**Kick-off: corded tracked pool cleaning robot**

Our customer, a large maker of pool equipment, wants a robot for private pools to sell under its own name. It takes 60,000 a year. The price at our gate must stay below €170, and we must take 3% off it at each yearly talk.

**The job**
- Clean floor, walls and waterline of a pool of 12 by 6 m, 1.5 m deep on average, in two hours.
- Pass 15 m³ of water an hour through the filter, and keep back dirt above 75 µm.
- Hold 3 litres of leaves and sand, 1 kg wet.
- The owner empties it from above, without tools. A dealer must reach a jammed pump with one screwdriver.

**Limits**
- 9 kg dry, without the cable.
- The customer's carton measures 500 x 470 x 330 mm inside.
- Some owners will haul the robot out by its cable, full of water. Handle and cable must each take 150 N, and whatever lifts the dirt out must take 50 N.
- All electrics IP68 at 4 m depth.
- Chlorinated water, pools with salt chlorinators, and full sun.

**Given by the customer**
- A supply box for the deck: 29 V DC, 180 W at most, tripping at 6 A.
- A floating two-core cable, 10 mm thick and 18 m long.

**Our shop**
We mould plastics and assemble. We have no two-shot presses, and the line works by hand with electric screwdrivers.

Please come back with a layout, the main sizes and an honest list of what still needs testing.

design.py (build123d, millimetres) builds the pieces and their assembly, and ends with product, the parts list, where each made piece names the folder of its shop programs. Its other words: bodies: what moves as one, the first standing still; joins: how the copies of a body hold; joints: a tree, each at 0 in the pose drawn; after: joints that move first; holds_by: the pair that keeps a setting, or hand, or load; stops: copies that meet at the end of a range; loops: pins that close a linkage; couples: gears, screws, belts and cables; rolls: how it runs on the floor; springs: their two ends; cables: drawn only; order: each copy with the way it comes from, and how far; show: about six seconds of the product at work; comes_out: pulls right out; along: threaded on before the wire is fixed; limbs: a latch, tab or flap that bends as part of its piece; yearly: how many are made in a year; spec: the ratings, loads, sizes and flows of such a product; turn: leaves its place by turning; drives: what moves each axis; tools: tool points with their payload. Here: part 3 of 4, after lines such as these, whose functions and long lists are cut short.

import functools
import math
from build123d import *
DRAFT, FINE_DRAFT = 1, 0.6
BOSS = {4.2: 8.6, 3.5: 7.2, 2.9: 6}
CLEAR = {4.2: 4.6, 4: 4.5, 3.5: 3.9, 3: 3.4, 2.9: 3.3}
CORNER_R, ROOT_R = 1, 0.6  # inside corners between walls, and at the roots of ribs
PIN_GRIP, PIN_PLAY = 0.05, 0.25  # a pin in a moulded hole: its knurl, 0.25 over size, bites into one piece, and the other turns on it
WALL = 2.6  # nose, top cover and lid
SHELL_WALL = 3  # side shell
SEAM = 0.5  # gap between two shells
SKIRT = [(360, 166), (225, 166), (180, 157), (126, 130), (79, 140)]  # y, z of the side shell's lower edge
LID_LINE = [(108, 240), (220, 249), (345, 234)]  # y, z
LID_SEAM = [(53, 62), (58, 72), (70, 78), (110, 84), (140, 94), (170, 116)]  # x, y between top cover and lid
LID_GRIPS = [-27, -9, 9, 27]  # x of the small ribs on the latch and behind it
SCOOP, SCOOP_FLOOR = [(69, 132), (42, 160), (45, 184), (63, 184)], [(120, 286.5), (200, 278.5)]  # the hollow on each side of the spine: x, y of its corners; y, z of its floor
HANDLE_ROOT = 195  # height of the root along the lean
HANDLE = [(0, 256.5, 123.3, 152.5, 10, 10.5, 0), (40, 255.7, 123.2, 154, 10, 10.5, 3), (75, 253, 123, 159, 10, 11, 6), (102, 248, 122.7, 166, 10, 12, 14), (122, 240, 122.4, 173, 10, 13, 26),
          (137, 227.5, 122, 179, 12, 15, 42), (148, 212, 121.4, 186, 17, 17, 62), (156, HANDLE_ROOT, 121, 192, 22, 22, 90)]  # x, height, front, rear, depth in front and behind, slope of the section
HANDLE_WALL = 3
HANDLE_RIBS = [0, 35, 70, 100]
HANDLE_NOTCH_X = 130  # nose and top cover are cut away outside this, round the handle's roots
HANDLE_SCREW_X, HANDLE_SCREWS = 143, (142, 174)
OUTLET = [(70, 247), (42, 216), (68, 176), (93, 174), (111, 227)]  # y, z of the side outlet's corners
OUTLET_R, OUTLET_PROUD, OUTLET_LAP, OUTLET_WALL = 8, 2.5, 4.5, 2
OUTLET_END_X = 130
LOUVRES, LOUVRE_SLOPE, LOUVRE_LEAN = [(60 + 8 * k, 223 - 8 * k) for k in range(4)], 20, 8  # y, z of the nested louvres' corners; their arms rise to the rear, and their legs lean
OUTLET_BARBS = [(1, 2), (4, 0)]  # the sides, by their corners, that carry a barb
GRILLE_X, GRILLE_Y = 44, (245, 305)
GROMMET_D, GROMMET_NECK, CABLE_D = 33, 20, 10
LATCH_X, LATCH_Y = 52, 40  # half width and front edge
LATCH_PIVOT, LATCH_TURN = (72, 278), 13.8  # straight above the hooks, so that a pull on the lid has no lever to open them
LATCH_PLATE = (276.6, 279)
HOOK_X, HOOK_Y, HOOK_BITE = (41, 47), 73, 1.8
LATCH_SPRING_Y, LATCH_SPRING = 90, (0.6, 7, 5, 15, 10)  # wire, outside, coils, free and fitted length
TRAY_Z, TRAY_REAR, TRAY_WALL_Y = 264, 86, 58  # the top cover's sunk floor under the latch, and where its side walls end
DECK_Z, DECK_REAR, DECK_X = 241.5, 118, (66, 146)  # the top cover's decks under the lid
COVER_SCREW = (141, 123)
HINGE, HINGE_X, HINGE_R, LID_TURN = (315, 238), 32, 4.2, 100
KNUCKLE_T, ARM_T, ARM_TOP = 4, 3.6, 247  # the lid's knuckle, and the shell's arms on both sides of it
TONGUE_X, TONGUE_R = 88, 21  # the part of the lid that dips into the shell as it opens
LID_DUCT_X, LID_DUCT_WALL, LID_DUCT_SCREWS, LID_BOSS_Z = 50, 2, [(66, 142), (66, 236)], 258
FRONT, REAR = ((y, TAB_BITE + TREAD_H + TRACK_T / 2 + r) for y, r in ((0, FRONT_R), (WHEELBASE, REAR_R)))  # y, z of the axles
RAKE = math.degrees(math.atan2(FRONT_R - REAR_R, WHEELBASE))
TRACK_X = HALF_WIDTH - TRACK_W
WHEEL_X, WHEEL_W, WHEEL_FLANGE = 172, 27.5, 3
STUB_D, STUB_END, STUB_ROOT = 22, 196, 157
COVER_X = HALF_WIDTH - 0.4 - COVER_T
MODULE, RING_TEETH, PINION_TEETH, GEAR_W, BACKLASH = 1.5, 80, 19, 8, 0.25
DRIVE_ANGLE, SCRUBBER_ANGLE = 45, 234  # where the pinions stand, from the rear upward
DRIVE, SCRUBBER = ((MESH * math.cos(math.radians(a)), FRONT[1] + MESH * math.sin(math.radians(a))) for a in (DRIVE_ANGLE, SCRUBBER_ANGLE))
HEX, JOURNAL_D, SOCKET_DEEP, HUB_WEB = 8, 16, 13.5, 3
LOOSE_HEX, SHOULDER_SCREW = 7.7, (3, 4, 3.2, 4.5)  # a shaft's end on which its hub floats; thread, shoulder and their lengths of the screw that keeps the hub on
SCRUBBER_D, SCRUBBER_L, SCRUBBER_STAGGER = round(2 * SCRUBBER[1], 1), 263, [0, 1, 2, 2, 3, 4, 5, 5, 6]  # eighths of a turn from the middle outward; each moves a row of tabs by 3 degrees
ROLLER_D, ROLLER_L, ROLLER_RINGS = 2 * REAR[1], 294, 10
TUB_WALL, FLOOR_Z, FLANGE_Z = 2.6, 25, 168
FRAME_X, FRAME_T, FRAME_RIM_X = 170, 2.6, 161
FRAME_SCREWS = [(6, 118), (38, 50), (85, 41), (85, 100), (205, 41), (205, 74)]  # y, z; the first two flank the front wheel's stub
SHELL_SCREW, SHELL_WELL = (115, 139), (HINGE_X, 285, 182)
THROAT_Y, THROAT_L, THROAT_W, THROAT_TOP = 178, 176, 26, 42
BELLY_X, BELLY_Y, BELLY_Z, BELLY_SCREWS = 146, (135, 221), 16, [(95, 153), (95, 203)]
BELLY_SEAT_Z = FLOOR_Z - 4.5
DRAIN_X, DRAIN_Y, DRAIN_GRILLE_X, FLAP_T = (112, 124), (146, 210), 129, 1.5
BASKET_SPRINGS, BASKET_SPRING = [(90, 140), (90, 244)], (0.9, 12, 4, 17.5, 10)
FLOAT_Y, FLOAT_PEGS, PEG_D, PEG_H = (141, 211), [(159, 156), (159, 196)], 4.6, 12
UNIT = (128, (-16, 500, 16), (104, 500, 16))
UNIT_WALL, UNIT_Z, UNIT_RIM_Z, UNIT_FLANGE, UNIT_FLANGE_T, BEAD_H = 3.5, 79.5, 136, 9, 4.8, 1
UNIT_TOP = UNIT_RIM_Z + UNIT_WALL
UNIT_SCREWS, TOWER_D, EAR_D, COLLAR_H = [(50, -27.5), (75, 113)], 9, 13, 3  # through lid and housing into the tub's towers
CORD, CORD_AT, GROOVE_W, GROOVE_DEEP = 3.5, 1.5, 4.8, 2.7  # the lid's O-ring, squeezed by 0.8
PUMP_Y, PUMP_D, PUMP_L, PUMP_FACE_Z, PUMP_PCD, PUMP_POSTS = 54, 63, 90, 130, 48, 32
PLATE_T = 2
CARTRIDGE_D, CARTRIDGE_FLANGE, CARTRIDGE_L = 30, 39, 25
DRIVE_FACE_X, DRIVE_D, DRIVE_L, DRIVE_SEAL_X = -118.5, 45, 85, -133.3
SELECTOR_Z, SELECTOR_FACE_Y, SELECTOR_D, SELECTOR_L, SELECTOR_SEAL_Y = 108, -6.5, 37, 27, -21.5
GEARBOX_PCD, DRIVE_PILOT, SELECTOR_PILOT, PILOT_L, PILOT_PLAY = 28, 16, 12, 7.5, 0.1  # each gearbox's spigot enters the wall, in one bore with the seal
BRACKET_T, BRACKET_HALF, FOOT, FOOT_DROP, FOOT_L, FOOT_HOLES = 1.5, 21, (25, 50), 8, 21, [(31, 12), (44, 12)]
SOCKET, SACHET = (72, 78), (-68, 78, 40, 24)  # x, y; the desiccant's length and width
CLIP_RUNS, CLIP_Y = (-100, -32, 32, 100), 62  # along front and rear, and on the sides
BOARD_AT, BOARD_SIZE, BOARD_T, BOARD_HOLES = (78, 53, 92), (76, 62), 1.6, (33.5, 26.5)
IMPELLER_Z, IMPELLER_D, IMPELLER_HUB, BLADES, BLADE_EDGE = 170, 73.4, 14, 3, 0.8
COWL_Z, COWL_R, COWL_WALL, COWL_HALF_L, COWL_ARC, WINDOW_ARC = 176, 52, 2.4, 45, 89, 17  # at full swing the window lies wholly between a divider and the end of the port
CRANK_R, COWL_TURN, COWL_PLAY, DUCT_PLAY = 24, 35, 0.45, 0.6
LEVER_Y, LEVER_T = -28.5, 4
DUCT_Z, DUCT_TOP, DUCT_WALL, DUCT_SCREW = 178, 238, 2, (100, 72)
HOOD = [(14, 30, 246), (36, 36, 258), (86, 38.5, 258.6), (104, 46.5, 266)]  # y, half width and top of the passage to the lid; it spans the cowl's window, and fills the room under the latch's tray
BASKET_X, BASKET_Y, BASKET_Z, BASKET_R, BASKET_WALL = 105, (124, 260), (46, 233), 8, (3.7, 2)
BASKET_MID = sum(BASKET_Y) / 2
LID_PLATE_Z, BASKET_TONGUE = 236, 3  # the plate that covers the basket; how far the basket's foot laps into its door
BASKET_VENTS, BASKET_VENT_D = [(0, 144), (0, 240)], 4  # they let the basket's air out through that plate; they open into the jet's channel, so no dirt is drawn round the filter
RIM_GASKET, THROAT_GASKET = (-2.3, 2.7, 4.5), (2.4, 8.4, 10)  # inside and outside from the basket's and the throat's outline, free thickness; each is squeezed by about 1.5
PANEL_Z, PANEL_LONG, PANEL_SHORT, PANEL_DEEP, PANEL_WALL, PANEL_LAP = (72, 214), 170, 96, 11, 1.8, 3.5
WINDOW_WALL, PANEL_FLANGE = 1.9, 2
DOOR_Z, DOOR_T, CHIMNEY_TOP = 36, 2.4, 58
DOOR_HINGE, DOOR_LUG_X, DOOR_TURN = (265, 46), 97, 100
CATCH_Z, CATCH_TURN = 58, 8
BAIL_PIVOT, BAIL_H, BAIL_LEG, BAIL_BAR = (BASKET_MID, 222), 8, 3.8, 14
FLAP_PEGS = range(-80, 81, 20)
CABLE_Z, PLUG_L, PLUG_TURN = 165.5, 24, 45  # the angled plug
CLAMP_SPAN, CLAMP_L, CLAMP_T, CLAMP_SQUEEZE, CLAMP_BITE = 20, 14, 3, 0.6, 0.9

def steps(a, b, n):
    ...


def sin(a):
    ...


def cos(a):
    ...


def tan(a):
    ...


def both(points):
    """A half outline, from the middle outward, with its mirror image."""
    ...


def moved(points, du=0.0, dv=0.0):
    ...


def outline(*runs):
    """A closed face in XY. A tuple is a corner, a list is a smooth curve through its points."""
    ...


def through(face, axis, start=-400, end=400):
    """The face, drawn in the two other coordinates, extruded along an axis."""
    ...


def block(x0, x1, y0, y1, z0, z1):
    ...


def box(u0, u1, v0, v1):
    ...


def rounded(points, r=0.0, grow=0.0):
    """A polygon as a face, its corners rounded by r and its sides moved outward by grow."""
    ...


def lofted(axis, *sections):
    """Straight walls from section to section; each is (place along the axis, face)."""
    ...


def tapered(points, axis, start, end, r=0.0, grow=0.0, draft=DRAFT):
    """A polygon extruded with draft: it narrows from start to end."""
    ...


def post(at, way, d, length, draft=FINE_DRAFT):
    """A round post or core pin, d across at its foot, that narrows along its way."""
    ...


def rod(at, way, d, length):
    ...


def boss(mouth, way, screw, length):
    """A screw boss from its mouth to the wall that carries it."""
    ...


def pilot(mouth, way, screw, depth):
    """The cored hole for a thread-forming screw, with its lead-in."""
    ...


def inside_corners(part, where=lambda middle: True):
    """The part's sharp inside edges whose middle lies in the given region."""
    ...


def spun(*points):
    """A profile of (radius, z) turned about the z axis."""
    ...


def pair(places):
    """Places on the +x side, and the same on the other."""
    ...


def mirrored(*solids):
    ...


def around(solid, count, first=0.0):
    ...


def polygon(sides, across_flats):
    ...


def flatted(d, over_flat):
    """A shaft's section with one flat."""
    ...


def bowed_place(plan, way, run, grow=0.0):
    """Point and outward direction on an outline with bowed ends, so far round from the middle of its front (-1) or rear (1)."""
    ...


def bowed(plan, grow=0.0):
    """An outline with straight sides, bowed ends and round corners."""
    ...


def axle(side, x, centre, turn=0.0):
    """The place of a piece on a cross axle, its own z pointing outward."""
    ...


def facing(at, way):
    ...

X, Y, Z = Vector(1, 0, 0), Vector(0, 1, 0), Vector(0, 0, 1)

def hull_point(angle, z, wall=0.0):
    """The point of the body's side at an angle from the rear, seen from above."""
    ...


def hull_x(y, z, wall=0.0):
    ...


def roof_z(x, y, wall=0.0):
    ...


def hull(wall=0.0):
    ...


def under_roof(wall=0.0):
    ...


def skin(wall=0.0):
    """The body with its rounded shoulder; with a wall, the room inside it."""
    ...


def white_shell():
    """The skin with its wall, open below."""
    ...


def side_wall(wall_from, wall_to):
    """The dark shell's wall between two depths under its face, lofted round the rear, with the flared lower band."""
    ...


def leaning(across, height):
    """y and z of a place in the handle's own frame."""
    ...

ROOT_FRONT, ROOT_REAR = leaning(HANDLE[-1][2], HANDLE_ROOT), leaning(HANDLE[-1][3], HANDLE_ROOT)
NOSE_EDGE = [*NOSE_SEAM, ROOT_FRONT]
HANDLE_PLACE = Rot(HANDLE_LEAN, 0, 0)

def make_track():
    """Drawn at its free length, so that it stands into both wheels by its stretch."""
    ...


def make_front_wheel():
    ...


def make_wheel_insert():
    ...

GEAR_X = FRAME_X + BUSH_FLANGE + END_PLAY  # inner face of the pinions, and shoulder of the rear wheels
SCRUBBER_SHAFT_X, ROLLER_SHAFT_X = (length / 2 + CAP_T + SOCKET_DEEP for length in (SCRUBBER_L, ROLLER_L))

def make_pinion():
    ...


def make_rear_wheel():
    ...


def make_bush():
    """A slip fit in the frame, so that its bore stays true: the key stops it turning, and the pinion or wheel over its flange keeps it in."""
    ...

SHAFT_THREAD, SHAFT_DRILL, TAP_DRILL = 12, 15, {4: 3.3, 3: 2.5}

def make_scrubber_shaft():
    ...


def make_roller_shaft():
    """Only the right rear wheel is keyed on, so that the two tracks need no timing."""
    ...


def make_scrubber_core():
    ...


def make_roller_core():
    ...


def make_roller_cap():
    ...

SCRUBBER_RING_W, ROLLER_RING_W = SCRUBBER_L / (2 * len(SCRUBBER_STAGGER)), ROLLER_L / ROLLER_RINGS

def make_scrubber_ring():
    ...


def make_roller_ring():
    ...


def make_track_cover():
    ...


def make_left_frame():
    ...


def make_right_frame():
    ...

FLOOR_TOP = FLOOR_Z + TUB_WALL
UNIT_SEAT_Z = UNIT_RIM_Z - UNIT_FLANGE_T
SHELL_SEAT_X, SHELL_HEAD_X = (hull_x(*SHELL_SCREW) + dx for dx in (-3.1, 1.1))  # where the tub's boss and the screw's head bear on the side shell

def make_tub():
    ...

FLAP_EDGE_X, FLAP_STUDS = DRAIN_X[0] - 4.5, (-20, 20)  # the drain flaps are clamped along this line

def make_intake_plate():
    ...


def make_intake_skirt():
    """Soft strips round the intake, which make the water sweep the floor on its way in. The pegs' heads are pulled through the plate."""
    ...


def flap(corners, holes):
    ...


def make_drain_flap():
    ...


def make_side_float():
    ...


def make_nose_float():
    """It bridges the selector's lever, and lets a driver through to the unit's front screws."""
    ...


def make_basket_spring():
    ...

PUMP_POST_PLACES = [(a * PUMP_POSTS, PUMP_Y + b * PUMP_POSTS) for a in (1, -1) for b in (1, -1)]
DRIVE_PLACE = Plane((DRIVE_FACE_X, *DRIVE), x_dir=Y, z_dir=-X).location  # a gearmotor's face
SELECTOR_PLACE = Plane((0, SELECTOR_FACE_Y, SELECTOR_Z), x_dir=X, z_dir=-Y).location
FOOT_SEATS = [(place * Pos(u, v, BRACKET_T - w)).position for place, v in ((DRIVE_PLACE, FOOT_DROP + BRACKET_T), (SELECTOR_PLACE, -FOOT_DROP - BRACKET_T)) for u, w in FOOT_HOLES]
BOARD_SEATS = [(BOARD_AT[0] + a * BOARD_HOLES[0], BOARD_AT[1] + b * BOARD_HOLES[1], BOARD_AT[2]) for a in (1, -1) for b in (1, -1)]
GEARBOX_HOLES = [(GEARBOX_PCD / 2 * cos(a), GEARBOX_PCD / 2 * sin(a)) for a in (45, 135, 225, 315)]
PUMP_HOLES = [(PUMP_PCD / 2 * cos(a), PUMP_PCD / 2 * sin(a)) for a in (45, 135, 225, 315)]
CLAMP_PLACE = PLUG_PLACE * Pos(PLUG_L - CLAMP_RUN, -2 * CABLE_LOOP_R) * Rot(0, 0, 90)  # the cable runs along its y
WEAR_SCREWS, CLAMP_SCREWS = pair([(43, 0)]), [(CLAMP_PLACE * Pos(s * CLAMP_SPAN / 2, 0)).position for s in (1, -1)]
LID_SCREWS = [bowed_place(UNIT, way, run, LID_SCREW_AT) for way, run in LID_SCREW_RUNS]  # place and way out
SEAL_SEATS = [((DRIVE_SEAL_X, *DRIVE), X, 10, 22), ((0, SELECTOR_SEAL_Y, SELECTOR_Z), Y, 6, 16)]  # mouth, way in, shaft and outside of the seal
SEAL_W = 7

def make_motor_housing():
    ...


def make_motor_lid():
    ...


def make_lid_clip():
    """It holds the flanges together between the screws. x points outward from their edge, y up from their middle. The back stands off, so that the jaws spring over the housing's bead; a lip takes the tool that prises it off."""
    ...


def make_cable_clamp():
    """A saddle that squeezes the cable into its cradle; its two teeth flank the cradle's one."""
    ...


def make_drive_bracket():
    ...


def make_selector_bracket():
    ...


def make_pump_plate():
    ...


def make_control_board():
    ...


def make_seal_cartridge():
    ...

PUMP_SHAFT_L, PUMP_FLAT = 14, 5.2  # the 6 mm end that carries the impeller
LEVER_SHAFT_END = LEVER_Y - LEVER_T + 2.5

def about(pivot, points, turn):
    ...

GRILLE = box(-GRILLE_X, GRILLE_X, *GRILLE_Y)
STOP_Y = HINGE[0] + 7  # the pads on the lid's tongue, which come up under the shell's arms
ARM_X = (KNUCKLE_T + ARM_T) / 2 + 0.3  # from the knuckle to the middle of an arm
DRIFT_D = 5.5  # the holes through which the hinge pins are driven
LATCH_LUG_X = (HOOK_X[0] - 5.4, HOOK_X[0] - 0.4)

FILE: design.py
LATCH_SPRING_TOP = LATCH_PLATE[1] + LATCH_SPRING[4]


def tongue(grow=0.0):
    """The room in which the lid's tongue swings."""
    hy, hz = HINGE
    half = lambda dz: TONGUE_X + grow + dz * tan(3)
    return rod((-100, hy, hz), X, 2 * (TONGUE_R + grow), 200) & through(rounded([(-half(-25), hz - 25), (half(-25), hz - 25), (half(25), hz + 25), (-half(25), hz + 25)]), "y")


def scoop(wall=0.0):
    """The hollow beside the spine; with a wall, what carries it under the skin."""
    above = through(outline(*moved(SCOOP_FLOOR, 0, -wall), (SCOOP_FLOOR[1][0], 310), (SCOOP_FLOOR[0][0], 310)), "x", 0, 100)
    return tapered(SCOOP, "z", 274, 296, 5, wall - 2, -12) & above


def make_lid():
    (hy, hz), (py, pz) = HINGE, LATCH_PIVOT
    with BuildPart() as lid:
        add(white_shell())
        add(through(outline(LID_SEAM, (170, 360), (-170, 360), [(-x, y) for x, y in LID_SEAM[::-1]]), "z"), mode=Mode.INTERSECT)
        add(through(outline(moved(LID_LINE, 0, SEAM), (345, 80), (ROOT_REAR[0], 80), (ROOT_REAR[0], ROOT_REAR[1] + SEAM)), "x") - tongue(), mode=Mode.SUBTRACT)
        inside = [*mirrored(*(boss((*c, LID_BOSS_Z), Z, 3.5, 40) for c in LID_DUCT_SCREWS), through(outline((py - 4.2, 300), [(py - 3.8, pz), (py, pz - 3.8), (py + 3.8, pz)], (py + 4.2, 300)), "x", *LATCH_LUG_X)),
                  *mirrored(scoop(WALL)), tapered(box(-LID_DUCT_X, LID_DUCT_X, HOOD[-1][0] - 2.3, HOOD[-1][0] + 0.2), "z", 300, HOOD[-1][2] + DUCT_WALL + DUCT_PLAY, draft=FINE_DRAFT), tapered(box(-12, 12, 64, 66.4), "z", 300, LATCH_PLATE[1]),
                  rod((0, LATCH_SPRING_Y, LATCH_SPRING_TOP), Z, LATCH_SPRING[1] + 1, 8), post((0, LATCH_SPRING_Y, LATCH_SPRING_TOP), -Z, 5.2, 2.5, 6)]
        add([s & under_roof(WALL / 2) for s in inside])
        fillet(inside_corners(lid.part, lambda p: abs(p.Y - HOOD[-1][0]) < 3 and abs(p.X) < LID_DUCT_X + 1), ROOT_R)
        add(mirrored(scoop()), mode=Mode.SUBTRACT)
        add([through(rounded([(y, roof_z(x, y) + dz) for y, dz in ((65, -1), (66, 0.7), (78, 0.7), (86, -1))]), "x", x - 0.7, x + 0.7) for x in LID_GRIPS])
        knuckle = outline((hy - HINGE_R - 0.3, hz + 35), [(hy - HINGE_R, hz), (hy - HINGE_R * cos(15), hz - HINGE_R * sin(15)), (hy - HINGE_R * cos(30), hz - HINGE_R * sin(30))], (STOP_Y - 2, hz - TONGUE_R + 3),
                          (hy + 20, hz - TONGUE_R + 3), (hy + 20, hz + 35))
        pad = tapered(box(HINGE_X - ARM_X - 2, HINGE_X + ARM_X + 2, STOP_Y, hy + 20), "z", hz - TONGUE_R, hz + 12, draft=-FINE_DRAFT) & tongue()
        add([s & skin(WALL / 2) for s in mirrored(through(knuckle, "x") & tapered(box(HINGE_X - KNUCKLE_T / 2, HINGE_X + KNUCKLE_T / 2, 290, 350), "z", hz + 35, hz - 25, grow=0.35, draft=FINE_DRAFT), pad)])
        add(mirrored(rod((HINGE_X + 10, hy, hz), X, DRIFT_D, 60)), mode=Mode.SUBTRACT)
        add([rod((-40, hy, hz), X, 4 + PIN_PLAY, 80), rod((-45, py, pz), X, 3 - PIN_GRIP, 90), through(rounded(GRILLE, 8), "z", 245, 300)] + mirrored(*(pilot((*c, LID_BOSS_Z), Z, 3.5, roof_z(*c, WALL) - LID_BOSS_Z - 1.5) for c in LID_DUCT_SCREWS)), mode=Mode.SUBTRACT)
    return lid.part


def make_top_grille():
    with BuildPart() as grille:
        add(tapered(GRILLE, "z", 260, 292, 8, -0.05, FINE_DRAFT) - under_roof(WALL + 2.3))
        add(under_roof(-0.6), mode=Mode.INTERSECT)
        add((through(rounded(GRILLE, 8, 3.2), "z", 240, 300) & under_roof(WALL + 0.15)) - under_roof(WALL + 2.3))
        slots = steps(GRILLE_Y[0] + 2, GRILLE_Y[1] - 2, 7)
        add([tapered(box(x0 + 0.6, x1 - 0.6, y0 + 0.5, y1 - 0.5), "z", 291, 260, 1, draft=FINE_DRAFT) for y0, y1 in zip(slots, slots[1:]) for x0, x1 in ((4 - GRILLE_X, -13), (-13, 13), (13, GRILLE_X - 4))], mode=Mode.SUBTRACT)
    return grille.part


LID_PLATE_X = BASKET_X + RIM_GASKET[1] + 0.3


def make_lid_duct():
    """Covers the basket, and leads the pump's jet under the lid to the top grille."""
    z, t, y0, y1 = LID_PLATE_Z, LID_DUCT_WALL, HOOD[-1][0] + DUCT_PLAY, GRILLE_Y[1] + 4
    floor = [(y0 - 1, z), (BASKET_Y[1] + 4.5, z), (BASKET_Y[1] + 16, z + 12), (y1 + 5, z + 12)]
    channel = box(-LID_DUCT_X + t, LID_DUCT_X - t, y0 - 10, y1 - t)
    with BuildPart() as duct:
        add(tapered(box(-LID_DUCT_X - 1, LID_DUCT_X + 1, y0, y1 + 0.6), "z", z, 300, draft=FINE_DRAFT) & under_roof(WALL + 0.2))
        add(through(outline(*floor, (y1 + 5, 200), (y0 - 1, 200)), "x"), mode=Mode.SUBTRACT)
        add(through(rounded(box(-LID_PLATE_X, LID_PLATE_X, BASKET_Y[0] - RIM_GASKET[1] - 0.3, BASKET_Y[1] + 3.6), 5), "z", z, z + t))
        mouth = lambda inset: rounded(BASKET_PLAN, BASKET_R, -BASKET_WALL[1] - inset)  # a lip inside the gasket centres the basket
        add((lofted("z", (z, mouth(0.4)), (z - 4.5, mouth(0.5)), (z - 8, mouth(2))) - lofted("z", (z + 1, mouth(3.2)), (z - 9, mouth(3)))) & block(-200, 200, 0, BASKET_Y[1] - BASKET_R - 3, 0, z))
        add(tapered(channel, "z", z, 300, grow=0.6, draft=-FINE_DRAFT) & through(outline((y0 - 20, z + t), *((y - 0.7, h + t) for y, h in floor[1:]), (y1 + 5, 310), (y0 - 20, 310)), "x"), mode=Mode.SUBTRACT)
        add(through(rounded(GRILLE, 8, 3.5), "z", 245, 300) - under_roof(WALL + 2.4), mode=Mode.SUBTRACT)  # seat of the grille's flange
        add(mirrored(scoop(WALL + 0.2)), mode=Mode.SUBTRACT)
        add(mirrored(*(post((*c, LID_BOSS_Z), -Z, 12.2, LID_BOSS_Z - z - 1, -DRAFT) for c in LID_DUCT_SCREWS)))
        fillet(inside_corners(duct.part, lambda p: z + t - 0.1 < p.Z < 258), CORNER_R)
        fillet(inside_corners(duct.part, lambda p: p.Z < z + 0.1 and p.Y < BASKET_Y[1] - BASKET_R - 3.1), ROOT_R)
        add(mirrored(*(s for c in LID_DUCT_SCREWS for s in (post((*c, LID_BOSS_Z - t), -Z, 7.6, 25, -DRAFT), rod((*c, z), Z, CLEAR[3.5], 30)))), mode=Mode.SUBTRACT)
        add([rod((*c, z), Z, BASKET_VENT_D, t) for c in BASKET_VENTS], mode=Mode.SUBTRACT)
    return duct.part


def beyond_hook(side):
    """The room outward of a hook's inner face, which has draft below the pivot."""
    py, pz = LATCH_PIVOT
    return through(rounded([(side * x, z) for x, z in ((HOOK_X[0], pz + 6), (HOOK_X[0], pz - 3), (HOOK_X[0] + 0.3, TRAY_Z - 12), (100, TRAY_Z - 12), (100, pz + 6))]), "y", py - 4.5, py + 8)


def make_latch():
    (py, pz), (low, high), rear = LATCH_PIVOT, LATCH_PLATE, LID_SEAM[0][1] - SEAM
    catch = TRAY_Z - WALL - 0.1
    hook = moved([(0, low + 1), (0, catch), (-0.3 - HOOK_BITE, catch), (-0.3 - HOOK_BITE, catch - 1), (1.5, catch - 5.5), (3.2, catch - 5.5), (3.6, low + 1)], HOOK_Y)
    plate = tapered(box(-LATCH_X, LATCH_X, LATCH_Y, rear), "z", TRAY_Z, 300, 2.5, 0.1, FINE_DRAFT)
    with BuildPart() as latch:
        add(plate - under_roof(WALL))
        add(tapered(box(3 - LATCH_X, LATCH_X - 3, rear - 2.8, rear + 2), "z", 300, low) & plate)
        add(under_roof(-1), mode=Mode.INTERSECT)
        add([through(rounded([(y, roof_z(x, y, -1) + dz) for y, dz in ((LATCH_Y + 3, -1), (LATCH_Y + 5, 0.6), (rear - 9, 0.7), (rear - 2, 0.6), (rear - 1, -1), (rear - 9, -1))]), "x", x - 0.7, x + 0.7) for x in LID_GRIPS])
        add([block(-HOOK_X[1], HOOK_X[1], rear - 1, py - 5.5, low, high), block(-8, 8, rear - 1, LATCH_SPRING_Y + 5, low, high), post((0, LATCH_SPRING_Y, high), Z, 5.2, 2.5, 6)])
        add(mirrored(block(*HOOK_X, rear, py, low, high), rod((HOOK_X[0], py, pz), X, 7.4, HOOK_X[1] - HOOK_X[0]), through(rounded(hook), "x", *HOOK_X) & beyond_hook(1)))
        add(mirrored(rod((HOOK_X[0], py, pz), X, 3 + PIN_PLAY, 10)), mode=Mode.SUBTRACT)
    return latch.part


def outlet_window(side):
    return through(rounded(OUTLET, OUTLET_R, -OUTLET_LAP + 0.25), "x", *sorted((side * 151, side * 260)))

def make_side_shell():
    (hy, hz), (sy, sz), (cx, cy) = HINGE, SHELL_SCREW, COVER_SCREW
    root = HANDLE[-1]
    under_line = lambda drop: through(outline(moved(LID_LINE, 0, -drop), (345, 100), (LID_LINE[0][0], 100)), "x")
    opening = outline([tuple(hull_point(a, 247, 12))[:2] for a in steps(-100, 100, 20)]) & rounded(box(-200, 200, 0, SHELL_WELL[1] - 9))
    wells = pair([SHELL_WELL])
    with BuildPart() as shell:
        add(side_wall(0, SHELL_WALL))
        add((block(-200, 200, DECK_REAR + 13, 345, 200, 256).cut(under_line(2.8), through(opening.face(), "z"))) & hull(SHELL_WALL / 2))  # the ledge under the lid
        fillet(inside_corners(shell.part, lambda p: p.Y > hy and p.Z > hz - 10), SHELL_WALL / 2)
        pad = HANDLE_PLACE * block(HANDLE_NOTCH_X + 0.6, 170, root[2] + 2.2, root[3] - 1, HANDLE_ROOT - 3, HANDLE_ROOT)  # the handle's root is screwed to it
        add([s & hull(SHELL_WALL / 2) for s in mirrored(pad)])
        fillet(inside_corners(shell.part, lambda p: p.Y < ROOT_REAR[0] and abs((HANDLE_PLACE.inverse() * Pos(p)).position.Z - HANDLE_ROOT + 3) < 0.1), SHELL_WALL / 2)
        add(through(outline(NOSE_EDGE, ROOT_REAR, LID_LINE, (360, LID_LINE[-1][1]), *SKIRT), "x"), mode=Mode.INTERSECT)
        add(tongue(SEAM), mode=Mode.SUBTRACT)
        pads = mirrored(through(rounded([(cx - 6, cy - 6), (cx + 6, cy - 6), (163, cy + 6), (163, DECK_REAR + 14), (cx - 6, DECK_REAR + 14)]), "z", DECK_Z - 2.8, DECK_Z))
        add([s & hull(SHELL_WALL / 2) for s in pads])
        upstand = through(rounded([(HANDLE_NOTCH_X + dx, z) for dx, z in ((0.7, 225), (3, 225), (2.5, 270), (1.1, 270))]), "y", -20, 100)  # shuts the opening under the handle's root
        add(mirrored(upstand & under_roof(1) & HANDLE_PLACE * block(0, 200, root[2] + 3.5, root[3] - 4.5, HANDLE_ROOT - 2, 260)))
        add(mirrored(boss((cx, cy, DECK_Z - 12), Z, 3.5, 10.5)) + [post(c, Z, 13.4, 80, -FINE_DRAFT) & under_line(2) for c in wells])
        fillet(inside_corners(shell.part, lambda p: math.dist((abs(p.X), p.Y), COVER_SCREW) < BOSS[3.5] / 2 + 0.5 or HANDLE_NOTCH_X + 2.5 < abs(p.X) < HANDLE_NOTCH_X + 3 and 30 < p.Y < 50), CORNER_R)
        well_y, root_y = SHELL_WELL[1], hy - TONGUE_R - SEAM  # the hinge's arms stand on the screws' wells
        stop = about(HINGE, [(STOP_Y - dz * tan(FINE_DRAFT), hz - TONGUE_R + dz) for dz in (8, 0)], -LID_TURN)
        arm = outline((well_y - 3, hz + 1), (well_y + 2, ARM_TOP), (root_y + 8, ARM_TOP), [(hy + HINGE_R * sin(a), hz + HINGE_R * cos(a)) for a in (20, 100, 180)], *stop, (root_y - 0.8, hz - 14), (well_y - 3, hz - 30))
        arms = [through(arm, "x") & tapered(box(x - ARM_T / 2, x + ARM_T / 2, 270, 350), "z", ARM_TOP, hz - 30, grow=0.07, draft=FINE_DRAFT) for x in (HINGE_X - ARM_X, HINGE_X + ARM_X)]
        add(mirrored(*arms, post((SHELL_HEAD_X, sy, sz), -X, 9.5, 2, -20),
                     through(outline((sy - 5, sz + 12), [(sy - 5, sz), (sy, sz - 5), (sy + 5, sz)], (sy + 5, sz + 12)), "x", SHELL_SEAT_X, SHELL_SEAT_X + 1.5)))
        slots = [through(rounded(box(HANDLE_SCREW_X - 2.3, HANDLE_SCREW_X + 2.3, y - 3.3, y + 3.3), 2.2), "z", z - 6, z + 6) for y, z in (leaning(v, HANDLE_ROOT - 1.5) for v in HANDLE_SCREWS)]
        add(mirrored(outlet_window(1), rod((180, sy, sz), X, CLEAR[4.2], 15), pilot((cx, cy, DECK_Z), -Z, 3.5, 14), *slots) + [rod((-40, hy, hz), X, 4 - PIN_GRIP, 80)], mode=Mode.SUBTRACT)
        add([s for x, y, z in wells for s in (post((x, y, z + 3), Z, 8.8, 85, -FINE_DRAFT), rod((x, y, z), Z, CLEAR[4.2], 4))], mode=Mode.SUBTRACT)
    return shell.part


def handle_body(wall=0.0):
    """The arch of the handle; with a wall, the channel in it."""
    sections = []
    rows = HANDLE + [(HANDLE[-1][0] + 2, HANDLE_ROOT - 5, HANDLE[-1][2], HANDLE[-1][3] + 1, *HANDLE[-1][4:])]
    for x, height, front, rear, thin, deep, slope in both(rows):
        at = lambda v, depth: Vector(x, v, height) - Vector(math.copysign(sin(slope), x), 0, cos(slope)) * depth
        crown = 1.5 * cos(slope)
        a, b = at(front + wall + 0.5, wall + crown), at(rear - wall - 0.5, wall + crown)
        corners = [b, at(rear - wall, deep + wall), at(front + wall, thin + wall), a]
        sections.append(Wire([Edge.make_three_point_arc(a, at((front + rear) / 2, wall - 1.6), b), *(Edge.make_line(p, q) for p, q in zip(corners, corners[1:]))]))
    return Solid.make_loft(sections)


def make_handle():
    with BuildPart() as handle:
        add(handle_body())
        ribs = [tapered(box(x - 1.1, x + 1.1, 110, 200), "z", 262, 225, draft=FINE_DRAFT) for x, in both([(x,) for x in HANDLE_RIBS])]
        add(handle_body(HANDLE_WALL).cut(*ribs, *mirrored(*(boss((HANDLE_SCREW_X, v, HANDLE_ROOT - 1), Z, 4.2, 35) for v in HANDLE_SCREWS))), mode=Mode.SUBTRACT)
        add([block(-200, 200, 0, 300, 100, HANDLE_ROOT)] + mirrored(*(pilot((HANDLE_SCREW_X, v, HANDLE_ROOT), Z, 4.2, depth) for v, depth in zip(HANDLE_SCREWS, (21, 19.5)))), mode=Mode.SUBTRACT)
    return handle.part


@functools.cache
def side_outlet():
    """The louvred jet outlet on the +x side."""
    bezel = lofted("x", (150, rounded(OUTLET, OUTLET_R, 0.5)), (195, rounded(OUTLET, OUTLET_R, -0.5)))
    passage = lofted("x", (OUTLET_END_X - 1, rounded(OUTLET, OUTLET_R, -OUTLET_LAP - OUTLET_WALL)), (192, rounded(OUTLET, OUTLET_R, -OUTLET_LAP - OUTLET_WALL - 0.65)))
    with BuildPart() as outlet:
        add(bezel - hull(-0.15))
        add(tapered(OUTLET, "x", 191, OUTLET_END_X, OUTLET_R, -OUTLET_LAP, FINE_DRAFT))
        fillet(inside_corners(outlet.part), OUTLET_WALL / 4)
        edge = lambda y, z: [(y + 60 * tan(LOUVRE_LEAN), z - 60), (y, z), (y + 65, z + 65 * tan(LOUVRE_SLOPE))]
        louvres = [lofted("x", *((x, rounded(edge(y - half, z + half * 0.7) + edge(y + half, z - half * 0.7)[::-1])) for x, half in ((hull_x(75, z) - 16, 0.7), (195, 1.2)))) for y, z in LOUVRES]
        add(passage.cut(*louvres), mode=Mode.SUBTRACT)
        add(hull(-OUTLET_PROUD), mode=Mode.INTERSECT)
        for a, b in OUTLET_BARBS:  # each barb is formed through a slit in the bezel
            p, q = Vector(0, *OUTLET[a]), Vector(0, *OUTLET[b])
            side = Plane((p + q) / 2, x_dir=q - p, z_dir=X)
            out = math.copysign(1, side.y_dir.dot(side.origin - Vector(0, 77, 208)))
            wall = min(hull_x(*tuple(side.from_local_coords((u, -out * (OUTLET_LAP - 0.5), 0)))[1:], SHELL_WALL) for u in (-3, 3)) - 0.1
            barb = [(-out * (OUTLET_LAP + 1.2), wall), (-out * (OUTLET_LAP - 0.95), wall), (-out * (OUTLET_LAP - 0.95), wall - 0.8), (-out * (OUTLET_LAP + 1.2), wall - 6)]
            add(side * through(rounded(barb), "x", -3, 3))
            add(side * block(-3.5, 3.5, -out * (OUTLET_LAP + 0.7), -out * (OUTLET_LAP - 1.3), wall, 200), mode=Mode.SUBTRACT)
    return outlet.part


def make_left_outlet():
    return side_outlet()


def make_right_outlet():
    return side_outlet().mirror(Plane.YZ)


def make_grommet():
    bore, neck, r = CABLE_D / 2, GROMMET_NECK / 2, GROMMET_D / 2
    with BuildPart() as grommet:
        add(spun((bore, -WALL - 2), (neck + 0.6, -WALL - 2), (neck + 2, -WALL - 0.6), (neck + 2, -WALL), (neck, -WALL), (neck, 0), [(r, 0), (r - 0.4, 2.2), (r - 2, 3.5)], (bore + 2, 3.5), (bore, 2)))
    return grommet.part


# ======== Filter basket

BASKET_PLAN = box(-BASKET_X, BASKET_X, *BASKET_Y)
PANEL_MID_Z, PANEL_H = sum(PANEL_Z) / 2, PANEL_Z[1] - PANEL_Z[0]
PANEL_TILT = math.degrees(math.atan2(BASKET_WALL[0] - BASKET_WALL[1], BASKET_Z[1] - BASKET_Z[0]))  # the draft of the basket's inside, on which the filters lie
WINDOW_PLACES = {PANEL_LONG: [Plane((0, y, PANEL_MID_Z), x_dir=X * way, z_dir=-Y * way).location for y, way in zip(BASKET_Y, (1, -1))],
                 PANEL_SHORT: [Plane((way * BASKET_X, BASKET_MID, PANEL_MID_Z), x_dir=Y * way, z_dir=X * way).location for way in (1, -1)]}  # z points out of the basket
PANEL_SEAT = Pos(0, 0, (PANEL_MID_Z - BASKET_Z[0]) * tan(PANEL_TILT) - BASKET_WALL[0]) * Rot(PANEL_TILT, 0, 0)
PANEL_PLACES = {width: [place * PANEL_SEAT for place in places] for width, places in WINDOW_PLACES.items()}


def panel_plan(width, grow=0.0):
    return box(-width / 2 - grow, width / 2 + grow, -PANEL_H / 2 - grow, PANEL_H / 2 + grow)


def basket_windows(width):
    """Each window has a rebate outside, which leaves an even edge for the filter's barbs."""
    rebate = through(rounded(panel_plan(width), 3, 2.5), "z", -6, 60) & PANEL_SEAT * block(-200, 200, -200, 200, WINDOW_WALL, 100)
    return [place * (through(rounded(panel_plan(width), 3, 0.15), "z", -6, 60) + rebate) for place in WINDOW_PLACES[width]]


def make_basket():
    (hy, hz), y0 = DOOR_HINGE, BASKET_Y[0]
    with BuildPart() as basket:
        add(through(rounded(BASKET_PLAN, BASKET_R), "z", *BASKET_Z))
        add(mirrored(through(outline((BASKET_Y[1] - 2, hz + 14), (BASKET_Y[1] - 2, hz + 0.5), (hy - 3.8, hz + 0.5), [(hy - 3.8, hz), (hy, hz - 3.8), (hy + 3.8, hz)], (hy + 3, hz + 3)), "x", DOOR_LUG_X, DOOR_LUG_X + 3.6)))
        add(lofted("z", *((z, rounded(BASKET_PLAN, BASKET_R, -wall)) for z, wall in zip(BASKET_Z, BASKET_WALL))), mode=Mode.SUBTRACT)
        foot = BASKET_Z[0] - BASKET_TONGUE
        add(tapered(BASKET_PLAN, "z", BASKET_Z[0], foot, BASKET_R, -DOOR_T - 0.2) - through(rounded(BASKET_PLAN, BASKET_R, -BASKET_WALL[0]), "z"))  # the tongue that laps the door's joint
        add(through(rounded([(y0 + 1, CATCH_Z + 3), (y0 - 1.6, CATCH_Z + 3), (y0 - 1.6, CATCH_Z + 2), (y0 + 1, CATCH_Z - 4)]), "x", -6, 6))  # barb for the door's catch
        add(basket_windows(PANEL_LONG) + basket_windows(PANEL_SHORT) + [rod((-120, hy, hz), X, 3 - PIN_GRIP, 240), rod((-120, *BAIL_PIVOT), X, 4 + PIN_PLAY, 240)], mode=Mode.SUBTRACT)
    return basket.part


PLEAT_ROOM = PANEL_LAP - PANEL_WALL - 0.3  # how far the pleats reach beyond the window


def filter_frame(width, bays):
    """Clipped in from inside, so that the water presses it onto its seat; z = 0 lies on the basket's wall. Each barb stands on a bridge that can bend."""
    plan, half, catch = panel_plan(width), width / 2, WINDOW_WALL + 0.1
    with BuildPart() as frame:
        add([tapered(panel_plan(width, PANEL_LAP), "z", 0, -PANEL_DEEP, 2.5), tapered(plan, "z", 0, catch + 2.5, 3)])
        add([tapered(panel_plan(width, PLEAT_ROOM), "z", -PANEL_FLANGE, -PANEL_DEEP - 1, 0.5, draft=-FINE_DRAFT), tapered(plan, "z", 0, 6, 3, -PANEL_WALL, -DRAFT)], mode=Mode.SUBTRACT)
        xs = steps(PANEL_WALL - 1 - half, half - PANEL_WALL + 1, bays)
        add([through(rounded(box(x0 + 1.5, x1 - 1.5, way * 1.5, way * (PANEL_H / 2 - PANEL_WALL - 0.5)), 2), "z", -3, 1) for x0, x1 in zip(xs, xs[1:]) for way in (1, -1)], mode=Mode.SUBTRACT)
        rib = lambda plan: tapered(plan, "z", -0.5, catch + 2.3)  # the bars are as deep as the rim, to bear the suction on a clogged filter
        add([rib(box(x - 1.2, x + 1.2, 0.9 - PANEL_H / 2, PANEL_H / 2 - 0.9)) for x in xs[1:-1]] + [rib(box(0.9 - half, half - 0.9, -1.2, 1.2))])
        barb = rounded([(half - 1, catch), (half + 0.75, catch), (half + 0.75, catch + 0.5), (half - 0.3, catch + 2.5), (half - 1, catch + 2.5)])
        for y in (-PANEL_H / 4, PANEL_H / 4):
            add(mirrored(block(half - 5, half + PLEAT_ROOM, y - 20, y + 20, -PANEL_FLANGE, 0.5)), mode=Mode.SUBTRACT)
            add(mirrored(through(barb, "y", y - 5, y + 5)))
    return frame.part


def make_long_filter_frame():
    return filter_frame(PANEL_LONG, 4)


def make_short_filter_frame():
    return filter_frame(PANEL_SHORT, 3)


CHIMNEY = box(-THROAT_L / 2, THROAT_L / 2, THROAT_Y - THROAT_W / 2, THROAT_Y + THROAT_W / 2)
FLAP_PEG_Y = THROAT_Y + THROAT_W / 2 - 0.5
CATCH_Y = (BASKET_Y[0] - 2.2, BASKET_Y[0] - 0.3)


def make_basket_door():
    (hy, hz), top = DOOR_HINGE, BASKET_Z[0]
    heel, = about(DOOR_HINGE, [(BASKET_Y[1], hz + 5.5)], -DOOR_TURN)  # meets the basket when the door is open
    button = spun((0, -1), (1.75, -1), (1.75, FLAP_T), (1.95, FLAP_T + 0.3), (1.95, FLAP_T + 0.9), (1.2, FLAP_T + 2.6), (0, FLAP_T + 2.6))  # the check flap is stretched over its head
    with BuildPart() as door:
        add(tapered(BASKET_PLAN, "z", top, DOOR_Z, BASKET_R))
        add(mirrored(through(outline((BASKET_Y[1] - 1, DOOR_Z), (hy, DOOR_Z + 3), (hy + 3.8, hz - 1), heel, [(hy, hz + 3.8), (hy - 2.7, hz + 2.7), (hy - 3.8, hz)], (BASKET_Y[1] - 1, top - 1)), "x", DOOR_LUG_X - 4.4, DOOR_LUG_X - 0.4)))
        add([tapered(box(-10, 10, *CATCH_Y), "z", DOOR_Z, CATCH_Z + 9, draft=FINE_DRAFT), tapered(box(-9.6, 9.6, CATCH_Y[0] + 1, BASKET_Y[0] + 1), "z", top, DOOR_Z)])
        add(tapered(BASKET_PLAN, "z", top + 1, DOOR_Z + DOOR_T, BASKET_R, -DOOR_T), mode=Mode.SUBTRACT)
        add([tapered(CHIMNEY, "z", DOOR_Z + 1, CHIMNEY_TOP, 2, 5.4)] + [Pos(x, FLAP_PEG_Y, CHIMNEY_TOP) * button for x in FLAP_PEGS] + [post((*c, DOOR_Z + 1), Z, 16, 3.4, 20) for c in pair(BASKET_SPRINGS)])
        add([tapered(CHIMNEY, "z", DOOR_Z - 1, CHIMNEY_TOP - DOOR_T, 2, 3.2), through(rounded(box(-THROAT_L / 2 + 2, THROAT_L / 2 - 2, THROAT_Y - THROAT_W / 2 - 1, FLAP_PEG_Y - 3.5), 2), "z", DOOR_Z, CHIMNEY_TOP + 1)], mode=Mode.SUBTRACT)
        add([rod((-120, hy, hz), X, 3 + PIN_PLAY, 240), block(-6.5, 6.5, CATCH_Y[0] - 1, CATCH_Y[1] + 0.1, CATCH_Z - 4, CATCH_Z + 3.1)] + [post((*c, DOOR_Z + SPRING_POCKET), -Z, BASKET_SPRING[1] + 0.6, 3, -20) for c in pair(BASKET_SPRINGS)], mode=Mode.SUBTRACT)
    return door.part


SPRING_POCKET = FLOOR_TOP + BASKET_SPRING[4] - DOOR_Z


def check_flap_pattern():
    return box(-0.5 - THROAT_L / 2, THROAT_L / 2 + 0.5, -THROAT_W - 3.5, 5), [(x, 0) for x in FLAP_PEGS]


def make_check_flap():
    return flap(*check_flap_pattern())


def gasket(plan, r, inside, outside, thickness):
    """Fine-pored foam, which passes no sand; drawn free."""
    with BuildPart() as frame:
        extrude(rounded(plan, r, outside), thickness)
        extrude(rounded(plan, r, inside), thickness, mode=Mode.SUBTRACT)
    return frame.part


def make_throat_gasket():
    """Stretched round the tub's throat; the basket's door stands on it."""
    return gasket(CHIMNEY, 2, *THROAT_GASKET)


def make_rim_gasket():
    """Stuck under the lid's plate; it follows the basket's rim when suction draws the basket down, and keeps its door shut."""
    return gasket(BASKET_PLAN, BASKET_R, *RIM_GASKET)


BAIL_X = BASKET_X - BASKET_WALL[1] - 0.5


def make_bail():
    reach = BASKET_Y[1] - BAIL_PIVOT[0] - 3.5
    with BuildPart() as bail:
        add(tapered(box(-BAIL_X, BAIL_X, -20, reach), "z", -BAIL_H / 2, BAIL_H / 2, 7))
        add([tapered(box(BAIL_LEG - BAIL_X, BAIL_X - BAIL_LEG, reach - BAIL_BAR + 2.6, reach - 2.8), "z", side * (BAIL_H / 2 + 1), side * 1.2, 3.2) for side in (1, -1)], mode=Mode.SUBTRACT)  # the bar is an I-beam
        add([tapered(box(BAIL_LEG - BAIL_X, BAIL_X - BAIL_LEG, -40, reach - BAIL_BAR), "z", BAIL_H / 2 + 1, -BAIL_H / 2 - 1, 3.2), through(outline((0, -5), [(0, -BAIL_H / 2), (-BAIL_H / 2, 0), (0, BAIL_H / 2)], (0, 5), (-30, 5), (-30, -5)), "x"), rod((-120, 0, 0), X, 4 - PIN_GRIP, 240)], mode=Mode.SUBTRACT)
    return bail.part


# ======== Bought parts

PAN_HEAD = {4.2: (8, 3.5, 0.8, 3.4), 3.5: (6.6, 2.9, 0.7, 2.8), 2.9: (5.5, 2.4, 0.6, 2.3), 4: (8, 3.1, 3.1, 0.5), 3: (5.6, 2.4, 2.3, 0.4)}  # across and high, the tip's width and length


@functools.cache
def make_screw(d, length):
    head, high, tip, point = PAN_HEAD[d]
    with BuildPart() as screw:
        add(spun((0, -length), (tip / 2, -length), (d / 2, point - length), (d / 2, 0), (head / 2, 0), (head / 2, 0.5 * high), (0.31 * head, high), (0, high)))
        add(around(through(rounded([(-0.26 * head, high), (0.26 * head, high), (0.08 * head, 0.4 * high), (-0.08 * head, 0.4 * high)]), "y", -0.1 * d, 0.1 * d), 4)[:2], mode=Mode.SUBTRACT)
    return screw.part


def make_shoulder_screw():
    """As DIN 923. The origin lies under the shoulder."""
    thread, shoulder, high, length = SHOULDER_SCREW
    with BuildPart() as screw:
        add(spun((0, -length), (thread / 2 - 0.3, -length), (thread / 2, 0.3 - length), (thread / 2, 0), (shoulder / 2, 0), (shoulder / 2, high), (3.5, high), (3.5, high + 1.5), (3.2, high + 1.8), (0, high + 1.8)))
        add(block(-4, 4, -0.4, 0.4, high + 0.9, high + 2), mode=Mode.SUBTRACT)
    return screw.part


def make_pin(d, length, knurl):
    """Drawn as driven, with the ridges of its straight knurl sunk in the plastic. knurl: from where to where."""
    with BuildPart() as pin:
        Cylinder(d / 2, length, align=(Align.CENTER, Align.CENTER, Align.MIN))
        chamfer(pin.edges().filter_by(GeomType.CIRCLE), d / 10)
        add(around(through(rounded([(0.46 * d, 0), (0.52 * d, -0.05 * d), (0.52 * d, 0.05 * d)]), "z", *knurl), 12), mode=Mode.SUBTRACT)
    return pin.part


def make_ring(bore, outside, width):
    with BuildPart() as ring:
        add(spun(*box(bore / 2, outside / 2, 0, width)))
    return ring.part


def make_shaft_seal(shaft, outside):
    """Two lips with grease between them. The open side, which faces the water, looks along +z."""
    case = [(0.93, 0), (1, 0.1), (1, 0.9), (0.93, 1), (0.76, 1), (0.72, 0.95), (0.72, 0.28)]
    lip = [(0.3, 0.28), (0.25, 0.42), (0.3, 0.56), (0.36, 0.66), (0.36, 0.88), (0.3, 0.95), (0.23, 0.95), (0, 0.72), (0.18, 0.36), (0.16, 0.24), (0.04, 0.36), (0, 0.3), (0.14, 0.08), (0.22, 0)]
    with BuildPart() as seal:
        add(spun(*((shaft / 2 + a * (outside - shaft) / 2, b * SEAL_W) for a, b in case), *((shaft / 2 + a * SEAL_W, b * SEAL_W) for a, b in lip)))
    return seal.part


def make_cartridge_o_ring():
    with BuildPart() as ring:
        Torus(CARTRIDGE_D / 2 + 1, 1)
    return ring.part


def make_lid_o_ring():
    path = bowed(UNIT, CORD_AT).outer_wire()
    with BuildPart() as ring:
        sweep(Plane(path @ 0, z_dir=path % 0) * Face(Wire.make_circle(CORD / 2)), path)
    return ring.part


TAPPED, SHAFT_IN = 8, 10  # depth of a motor's tapped holes, and of its shaft in the case


def motor_case(sections, pilot_d, pilot_l, shaft, holes, thread):
    """The face lies on z = 0. Sections: diameter and length, from the face back."""
    with BuildPart() as case:
        z = 0
        for d, length in sections:
            add(rod((0, 0, z), -Z, d, length))
            z -= length
        chamfer(case.edges().group_by(Axis.Z)[0], 2)
        add(rod((0, 0, 0), Z, pilot_d, pilot_l))
        add([rod((0, 0, pilot_l), -Z, shaft + 0.06, pilot_l + SHAFT_IN)] + [rod((*c, 0), -Z, thread, TAPPED) for c in holes], mode=Mode.SUBTRACT)
    return case.part


def motor_shaft(d, shoulder, end, section, thread):
    with BuildPart() as shaft:
        add(rod((0, 0, -SHAFT_IN), Z, d, SHAFT_IN + shoulder))
        add(through(section, "z", shoulder, end))
        add(rod((0, 0, end), -Z, thread, SHAFT_THREAD), mode=Mode.SUBTRACT)
    return shaft.part


PUMP_SHAFT_END, DRIVE_SHAFT_END, SELECTOR_SHAFT_END = IMPELLER_Z + PUMP_SHAFT_L - PUMP_FACE_Z, SCRUBBER_SHAFT_X + DRIVE_FACE_X, SELECTOR_FACE_Y - LEVER_SHAFT_END


def make_pump_motor():
    return motor_case([(PUMP_D, 10), (PUMP_D - 1, PUMP_L - 28), (PUMP_D, 18)], 25, PLATE_T, 8, PUMP_HOLES, 4)


def make_pump_shaft():
    return motor_shaft(8, IMPELLER_Z - PUMP_FACE_Z, PUMP_SHAFT_END, flatted(6, PUMP_FLAT), 3)


def make_drive_motor():
    return motor_case([(DRIVE_D - 3, 32), (DRIVE_D, DRIVE_L - 43), (DRIVE_D - 11, 11)], DRIVE_PILOT, PILOT_L, 10, GEARBOX_HOLES, 3)  # gearbox, motor, encoder


def make_drive_shaft():
    """The pinion rocks on the loose hexagon, and so finds its bush without pulling the shaft aside."""
    return motor_shaft(10, DRIVE_SHAFT_END - SOCKET_DEEP, DRIVE_SHAFT_END, rounded(polygon(6, LOOSE_HEX)), SHOULDER_SCREW[0])


def make_selector_motor():
    return motor_case([(SELECTOR_D, 12), (SELECTOR_D - 4, SELECTOR_L - 12)], SELECTOR_PILOT, PILOT_L, 6, GEARBOX_HOLES, 3)


def make_selector_shaft():
    return motor_shaft(6, SELECTOR_FACE_Y - SELECTOR_SEAL_Y, SELECTOR_SHAFT_END, flatted(6, 5), 3)


SOCKET_THREAD, SOCKET_NUT_T, SOCKET_MOUTH = 11, 5, 14


def make_socket():
    """z = 0 is the lid's upper face."""
    with BuildPart() as socket:
        add(spun((0, -SOCKET_THREAD), (10, -SOCKET_THREAD), (10, 0), (13, 0), (13, 3), (9, 3), (9, SOCKET_MOUTH), (6.5, SOCKET_MOUTH), (6.5, 5), (0, 5)))
        add([rod((x, 0, -SOCKET_THREAD), -Z, 2.4, 4) for x in (-3, 3)] + [block(5.3, 7, -1, 1, 4, SOCKET_MOUTH)])  # solder cups and key
    return socket.part


def make_socket_nut():
    with BuildPart() as nut:
        extrude(rounded(polygon(6, 24)), SOCKET_NUT_T)
        add(rod((0, 0, 0), Z, 20, SOCKET_NUT_T), mode=Mode.SUBTRACT)
    return nut.part


def make_plug():
    """Angled toward the side. Its coupling nut is drawn in one piece with it"""
    height = CABLE_Z - UNIT_TOP
    with BuildPart() as plug:
        add(spun((0, 5.5), (6.4, 5.5), (6.4, SOCKET_MOUTH), (9, SOCKET_MOUTH), (9, 4), (12, 4), (12, 15), (10.5, 16.5), (9, 16.5), (9, height + 6), (6.5, height + 8.5), (0, height + 8.5)))
        add(post((0, 0, height), (cos(PLUG_TURN), sin(PLUG_TURN), 0), 16, PLUG_L, 3))
        add([block(5.2, 7, -1.1, 1.1, 4, SOCKET_MOUTH)] + around(rod((12.6, 0, 4), Z, 3, 12.5), 12), mode=Mode.SUBTRACT)
    return plug.part


MESH_T, PLEAT_T = 0.3, 1.2


def make_mesh(width):
    """The coarse stage, on the side of the dirt."""
    with BuildPart() as mesh:
        add(through(rounded(panel_plan(width, PANEL_LAP - 0.3), 2.3), "z", -PANEL_DEEP - MESH_T, -PANEL_DEEP))
    return mesh.part


def make_pleats(width):
    half, folds = width / 2 + PLEAT_ROOM - 0.3, 2 * round(width / 9)
    crest = [(x, -PANEL_FLANGE - (PANEL_DEEP - PANEL_FLANGE - PLEAT_T) * (k % 2)) for k, x in enumerate(steps(-half, half, folds))]
    with BuildPart() as pleats:
        add(through(rounded(crest + moved(crest, 0, -PLEAT_T)[::-1]), "y", -PANEL_H / 2 - PLEAT_ROOM, PANEL_H / 2 + PLEAT_ROOM))
    return pleats.part


def make_desiccant():
    with BuildPart() as sachet:
        Box(*SACHET[2:], 8, align=(Align.CENTER, Align.CENTER, Align.MIN))
        fillet(sachet.edges(), 3)
    return sachet.part


# ======== Assembly

SIDES = (1, -1)  # the robot's left, then its right, which is driven
DRIVE_TURN, SCRUBBER_TURN = (a - (RAKE + a) * RING_TEETH / PINION_TEETH for a in (DRIVE_ANGLE, SCRUBBER_ANGLE))
COWL_AT, CARTRIDGE_Z = (0, PUMP_Y, COWL_Z), PUMP_FACE_Z + PLATE_T
CRANK_AT, CRANK_PIN_L = (0, LEVER_Y - LEVER_T, COWL_Z - CRANK_R), 40
LEVER_TURN = math.degrees(math.atan2(CRANK_R * sin(COWL_TURN), COWL_Z - CRANK_R * cos(COWL_TURN) - SELECTOR_Z))
CLIP_SEATS = [bowed_place(UNIT, way, run, UNIT_FLANGE) for way in (-1, 1) for run in CLIP_RUNS] + [(Vector(s * (UNIT[0] + UNIT_FLANGE), CLIP_Y), X * s) for s in SIDES]
HUBS = [(-1, SCRUBBER_SHAFT_X, DRIVE), *((s, SCRUBBER_SHAFT_X, SCRUBBER) for s in SIDES), *((s, ROLLER_SHAFT_X, REAR) for s in SIDES[::-1])]  # the first and the last float on their shafts
BUSH_SEATS = [(1, SCRUBBER), (1, REAR), (-1, SCRUBBER), (-1, REAR), (-1, DRIVE)]
GEARMOTOR_PLACES = (DRIVE_PLACE, SELECTOR_PLACE)
PANELS = [(width, place) for width in PANEL_PLACES for place in PANEL_PLACES[width]]


def screws(d, length, way, seats):
    """Screws whose heads bear at the seats and look that way."""
    return [facing(seat, way) * make_screw(d, length) for seat in seats]


def side_screws(d, length, seats):
    return [facing((s * x, y, z), X * s) * make_screw(d, length) for s in SIDES for x, y, z in seats]


def cross_pins(d, length, knurl, x, centre):
    return [axle(s, x, centre) * make_pin(d, length, knurl) for s in SIDES]


if __name__ == "__main__":
    track, front_wheel, rear_wheel, track_cover, pinion = make_track(), make_front_wheel(), make_rear_wheel(), make_track_cover(), make_pinion()
    scrubber_ring, roller_ring, bush, cap, clip = make_scrubber_ring(), make_roller_ring(), make_bush(), make_roller_cap(), make_lid_clip()
    long_frame, short_frame = make_long_filter_frame(), make_short_filter_frame()
    assembly = Compound(children=[
        Pos() * make_tub(),  # Tub-1
        Pos() * make_intake_plate(),  # Intake plate-1
        Pos() * make_intake_skirt(),  # Intake skirt-1
        *[Pos(s * FLAP_EDGE_X, THROAT_Y, FLOOR_Z - FLAP_T) * Rot(0, 0, 90 - 90 * s) * make_drain_flap() for s in SIDES],  # Drain flap
        *screws(3.5, 13, -Z, [(*c, BELLY_SEAT_Z) for c in pair(BELLY_SCREWS)]),  # Belly screw
        Pos(0, 0, FLOOR_TOP) * make_throat_gasket(),  # Throat gasket-1
        *[Pos(*c, FLOOR_TOP) * make_basket_spring() for c in pair(BASKET_SPRINGS)],  # Basket spring
        *[Pos(s * FLOAT_PEGS[0][0], sum(FLOAT_Y) / 2, FLANGE_Z) * Rot(0, 0, 90 - 90 * s) * make_side_float() for s in SIDES],  # Side float
        Pos() * make_nose_float(),  # Nose float-1
        Pos() * make_left_frame(),  # Left frame-1
        Pos() * make_right_frame(),  # Right frame-1
        *side_screws(4.2, 16, [(FRAME_X, *c) for c in FRAME_SCREWS]),  # Frame screw
        *[axle(s, FRAME_X, c) * bush for s, c in BUSH_SEATS],  # Bush

        *[axle(s, TRACK_X, FRONT, -RAKE) * track for s in SIDES],  # Track
        *[axle(s, WHEEL_X, FRONT, -RAKE) * front_wheel for s in SIDES],  # Front wheel
        *[axle(s, STUB_END, FRONT) * make_wheel_insert() for s in SIDES],  # Wheel insert
        *side_screws(4.2, 16, [(STUB_END + 1.4, *FRONT)]),  # Wheel screw
        *[axle(s, WHEEL_X, REAR, -RAKE) * rear_wheel for s in SIDES],  # Rear wheel
        *[axle(s, COVER_X, FRONT, -RAKE) * track_cover for s in SIDES],  # Track cover

        *[axle(s, GEAR_X, c, DRIVE_TURN if c == DRIVE else SCRUBBER_TURN) * pinion for s, _, c in HUBS[:3]],  # Pinion
        *[axle(s, x + HUB_WEB, c) * make_screw(4, 12) for s, x, c in HUBS[1:-1]],  # Hub screw
        *[axle(s, x, c) * make_shoulder_screw() for s, x, c in (HUBS[0], HUBS[-1])],  # Shoulder screw
        axle(1, 0, SCRUBBER, SCRUBBER_TURN) * make_scrubber_shaft(),  # Scrubber shaft-1
        axle(1, 0, SCRUBBER, SCRUBBER_TURN) * make_scrubber_core(),  # Scrubber core-1
        *[axle(s, k * SCRUBBER_RING_W, SCRUBBER, SCRUBBER_TURN + 45 * eighths) * scrubber_ring for s in SIDES for k, eighths in enumerate(SCRUBBER_STAGGER)],  # Scrubber ring
        axle(1, 0, REAR, -RAKE) * make_roller_shaft(),  # Roller shaft-1
        axle(1, 0, REAR, -RAKE) * make_roller_core(),  # Roller core-1
        *[axle(s, k * ROLLER_RING_W, REAR, 180 - RAKE) * roller_ring for s in SIDES for k in range(ROLLER_RINGS // 2)],  # Roller ring
        *[axle(s, length / 2, c, turn) * cap for length, c, turn in ((SCRUBBER_L, SCRUBBER, SCRUBBER_TURN), (ROLLER_L, REAR, -RAKE)) for s in SIDES],  # Roller cap

        Pos() * make_motor_housing(),  # Motor housing-1
        Pos() * make_motor_lid(),  # Motor lid-1
        Pos(0, 0, UNIT_RIM_Z - GROOVE_DEEP / 2) * make_lid_o_ring(),  # Lid O-ring-1
        *[Plane(at + Z * (UNIT_TOP + UNIT_SEAT_Z) / 2, x_dir=out, z_dir=out.cross(Z)).location * clip for at, out in CLIP_SEATS],  # Lid clip
        *screws(3.5, 16, Z, [at + Z * UNIT_TOP for at, _ in LID_SCREWS]),  # Motor lid screw
        *screws(4.2, 22, Z, [(*c, UNIT_TOP) for c in pair(UNIT_SCREWS)]),  # Unit screw
        DRIVE_PLACE * make_drive_motor(),  # Drive motor-1
        axle(-1, -DRIVE_FACE_X, DRIVE, DRIVE_TURN) * make_drive_shaft(),  # Drive shaft-1
        facing(Vector(SEAL_SEATS[0][0]) + X * SEAL_W, -X) * make_shaft_seal(*SEAL_SEATS[0][2:]),  # Drive seal-1
        SELECTOR_PLACE * make_selector_motor(),  # Selector motor-1
        SELECTOR_PLACE * make_selector_shaft(),  # Selector shaft-1
        facing(Vector(SEAL_SEATS[1][0]) + Y * SEAL_W, -Y) * make_shaft_seal(*SEAL_SEATS[1][2:]),  # Selector seal-1
        DRIVE_PLACE * make_drive_bracket(),  # Drive bracket-1
        SELECTOR_PLACE * make_selector_bracket(),  # Selector bracket-1
        *[place * Pos(*c, BRACKET_T) * make_screw(3, 8) for place in GEARMOTOR_PLACES for c in GEARBOX_HOLES],  # Gearbox screw
        *screws(3.5, 13, Z, [p + Z * BRACKET_T for p in FOOT_SEATS]),  # Bracket screw
        Pos(BOARD_AT) * make_control_board(),  # Control board-1
        *screws(2.9, 9.5, Z, [Vector(p) + Z * BOARD_T for p in BOARD_SEATS]),  # Board screw
        Pos(*SACHET[:2], UNIT_Z + UNIT_WALL) * make_desiccant(),  # Desiccant-1
        Pos(*SOCKET, UNIT_TOP) * make_socket(),  # Socket-1
        Pos(*SOCKET, UNIT_RIM_Z - SOCKET_NUT_T) * make_socket_nut(),  # Socket nut-1
        Pos(*SOCKET, UNIT_TOP) * make_plug(),  # Plug-1
        CLAMP_PLACE * make_cable_clamp(),  # Cable clamp-1
        *screws(3.5, 13, Z, [c + Z * CLAMP_T for c in CLAMP_SCREWS]),  # Clamp screw

        Pos(0, PUMP_Y, PUMP_FACE_Z) * make_pump_motor(),  # Pump motor-1
        Pos(0, PUMP_Y, PUMP_FACE_Z) * make_pump_shaft(),  # Pump shaft-1
        Pos(0, PUMP_Y, PUMP_FACE_Z) * make_pump_plate(),  # Pump plate-1
        *screws(4, 8, Z, [(x, PUMP_Y + y, CARTRIDGE_Z) for x, y in PUMP_HOLES]),  # Pump screw
        *screws(3.5, 13, -Z, [(*c, PUMP_FACE_Z) for c in PUMP_POST_PLACES]),  # Pump plate screw
        Pos(0, PUMP_Y, CARTRIDGE_Z) * make_seal_cartridge(),  # Seal cartridge-1
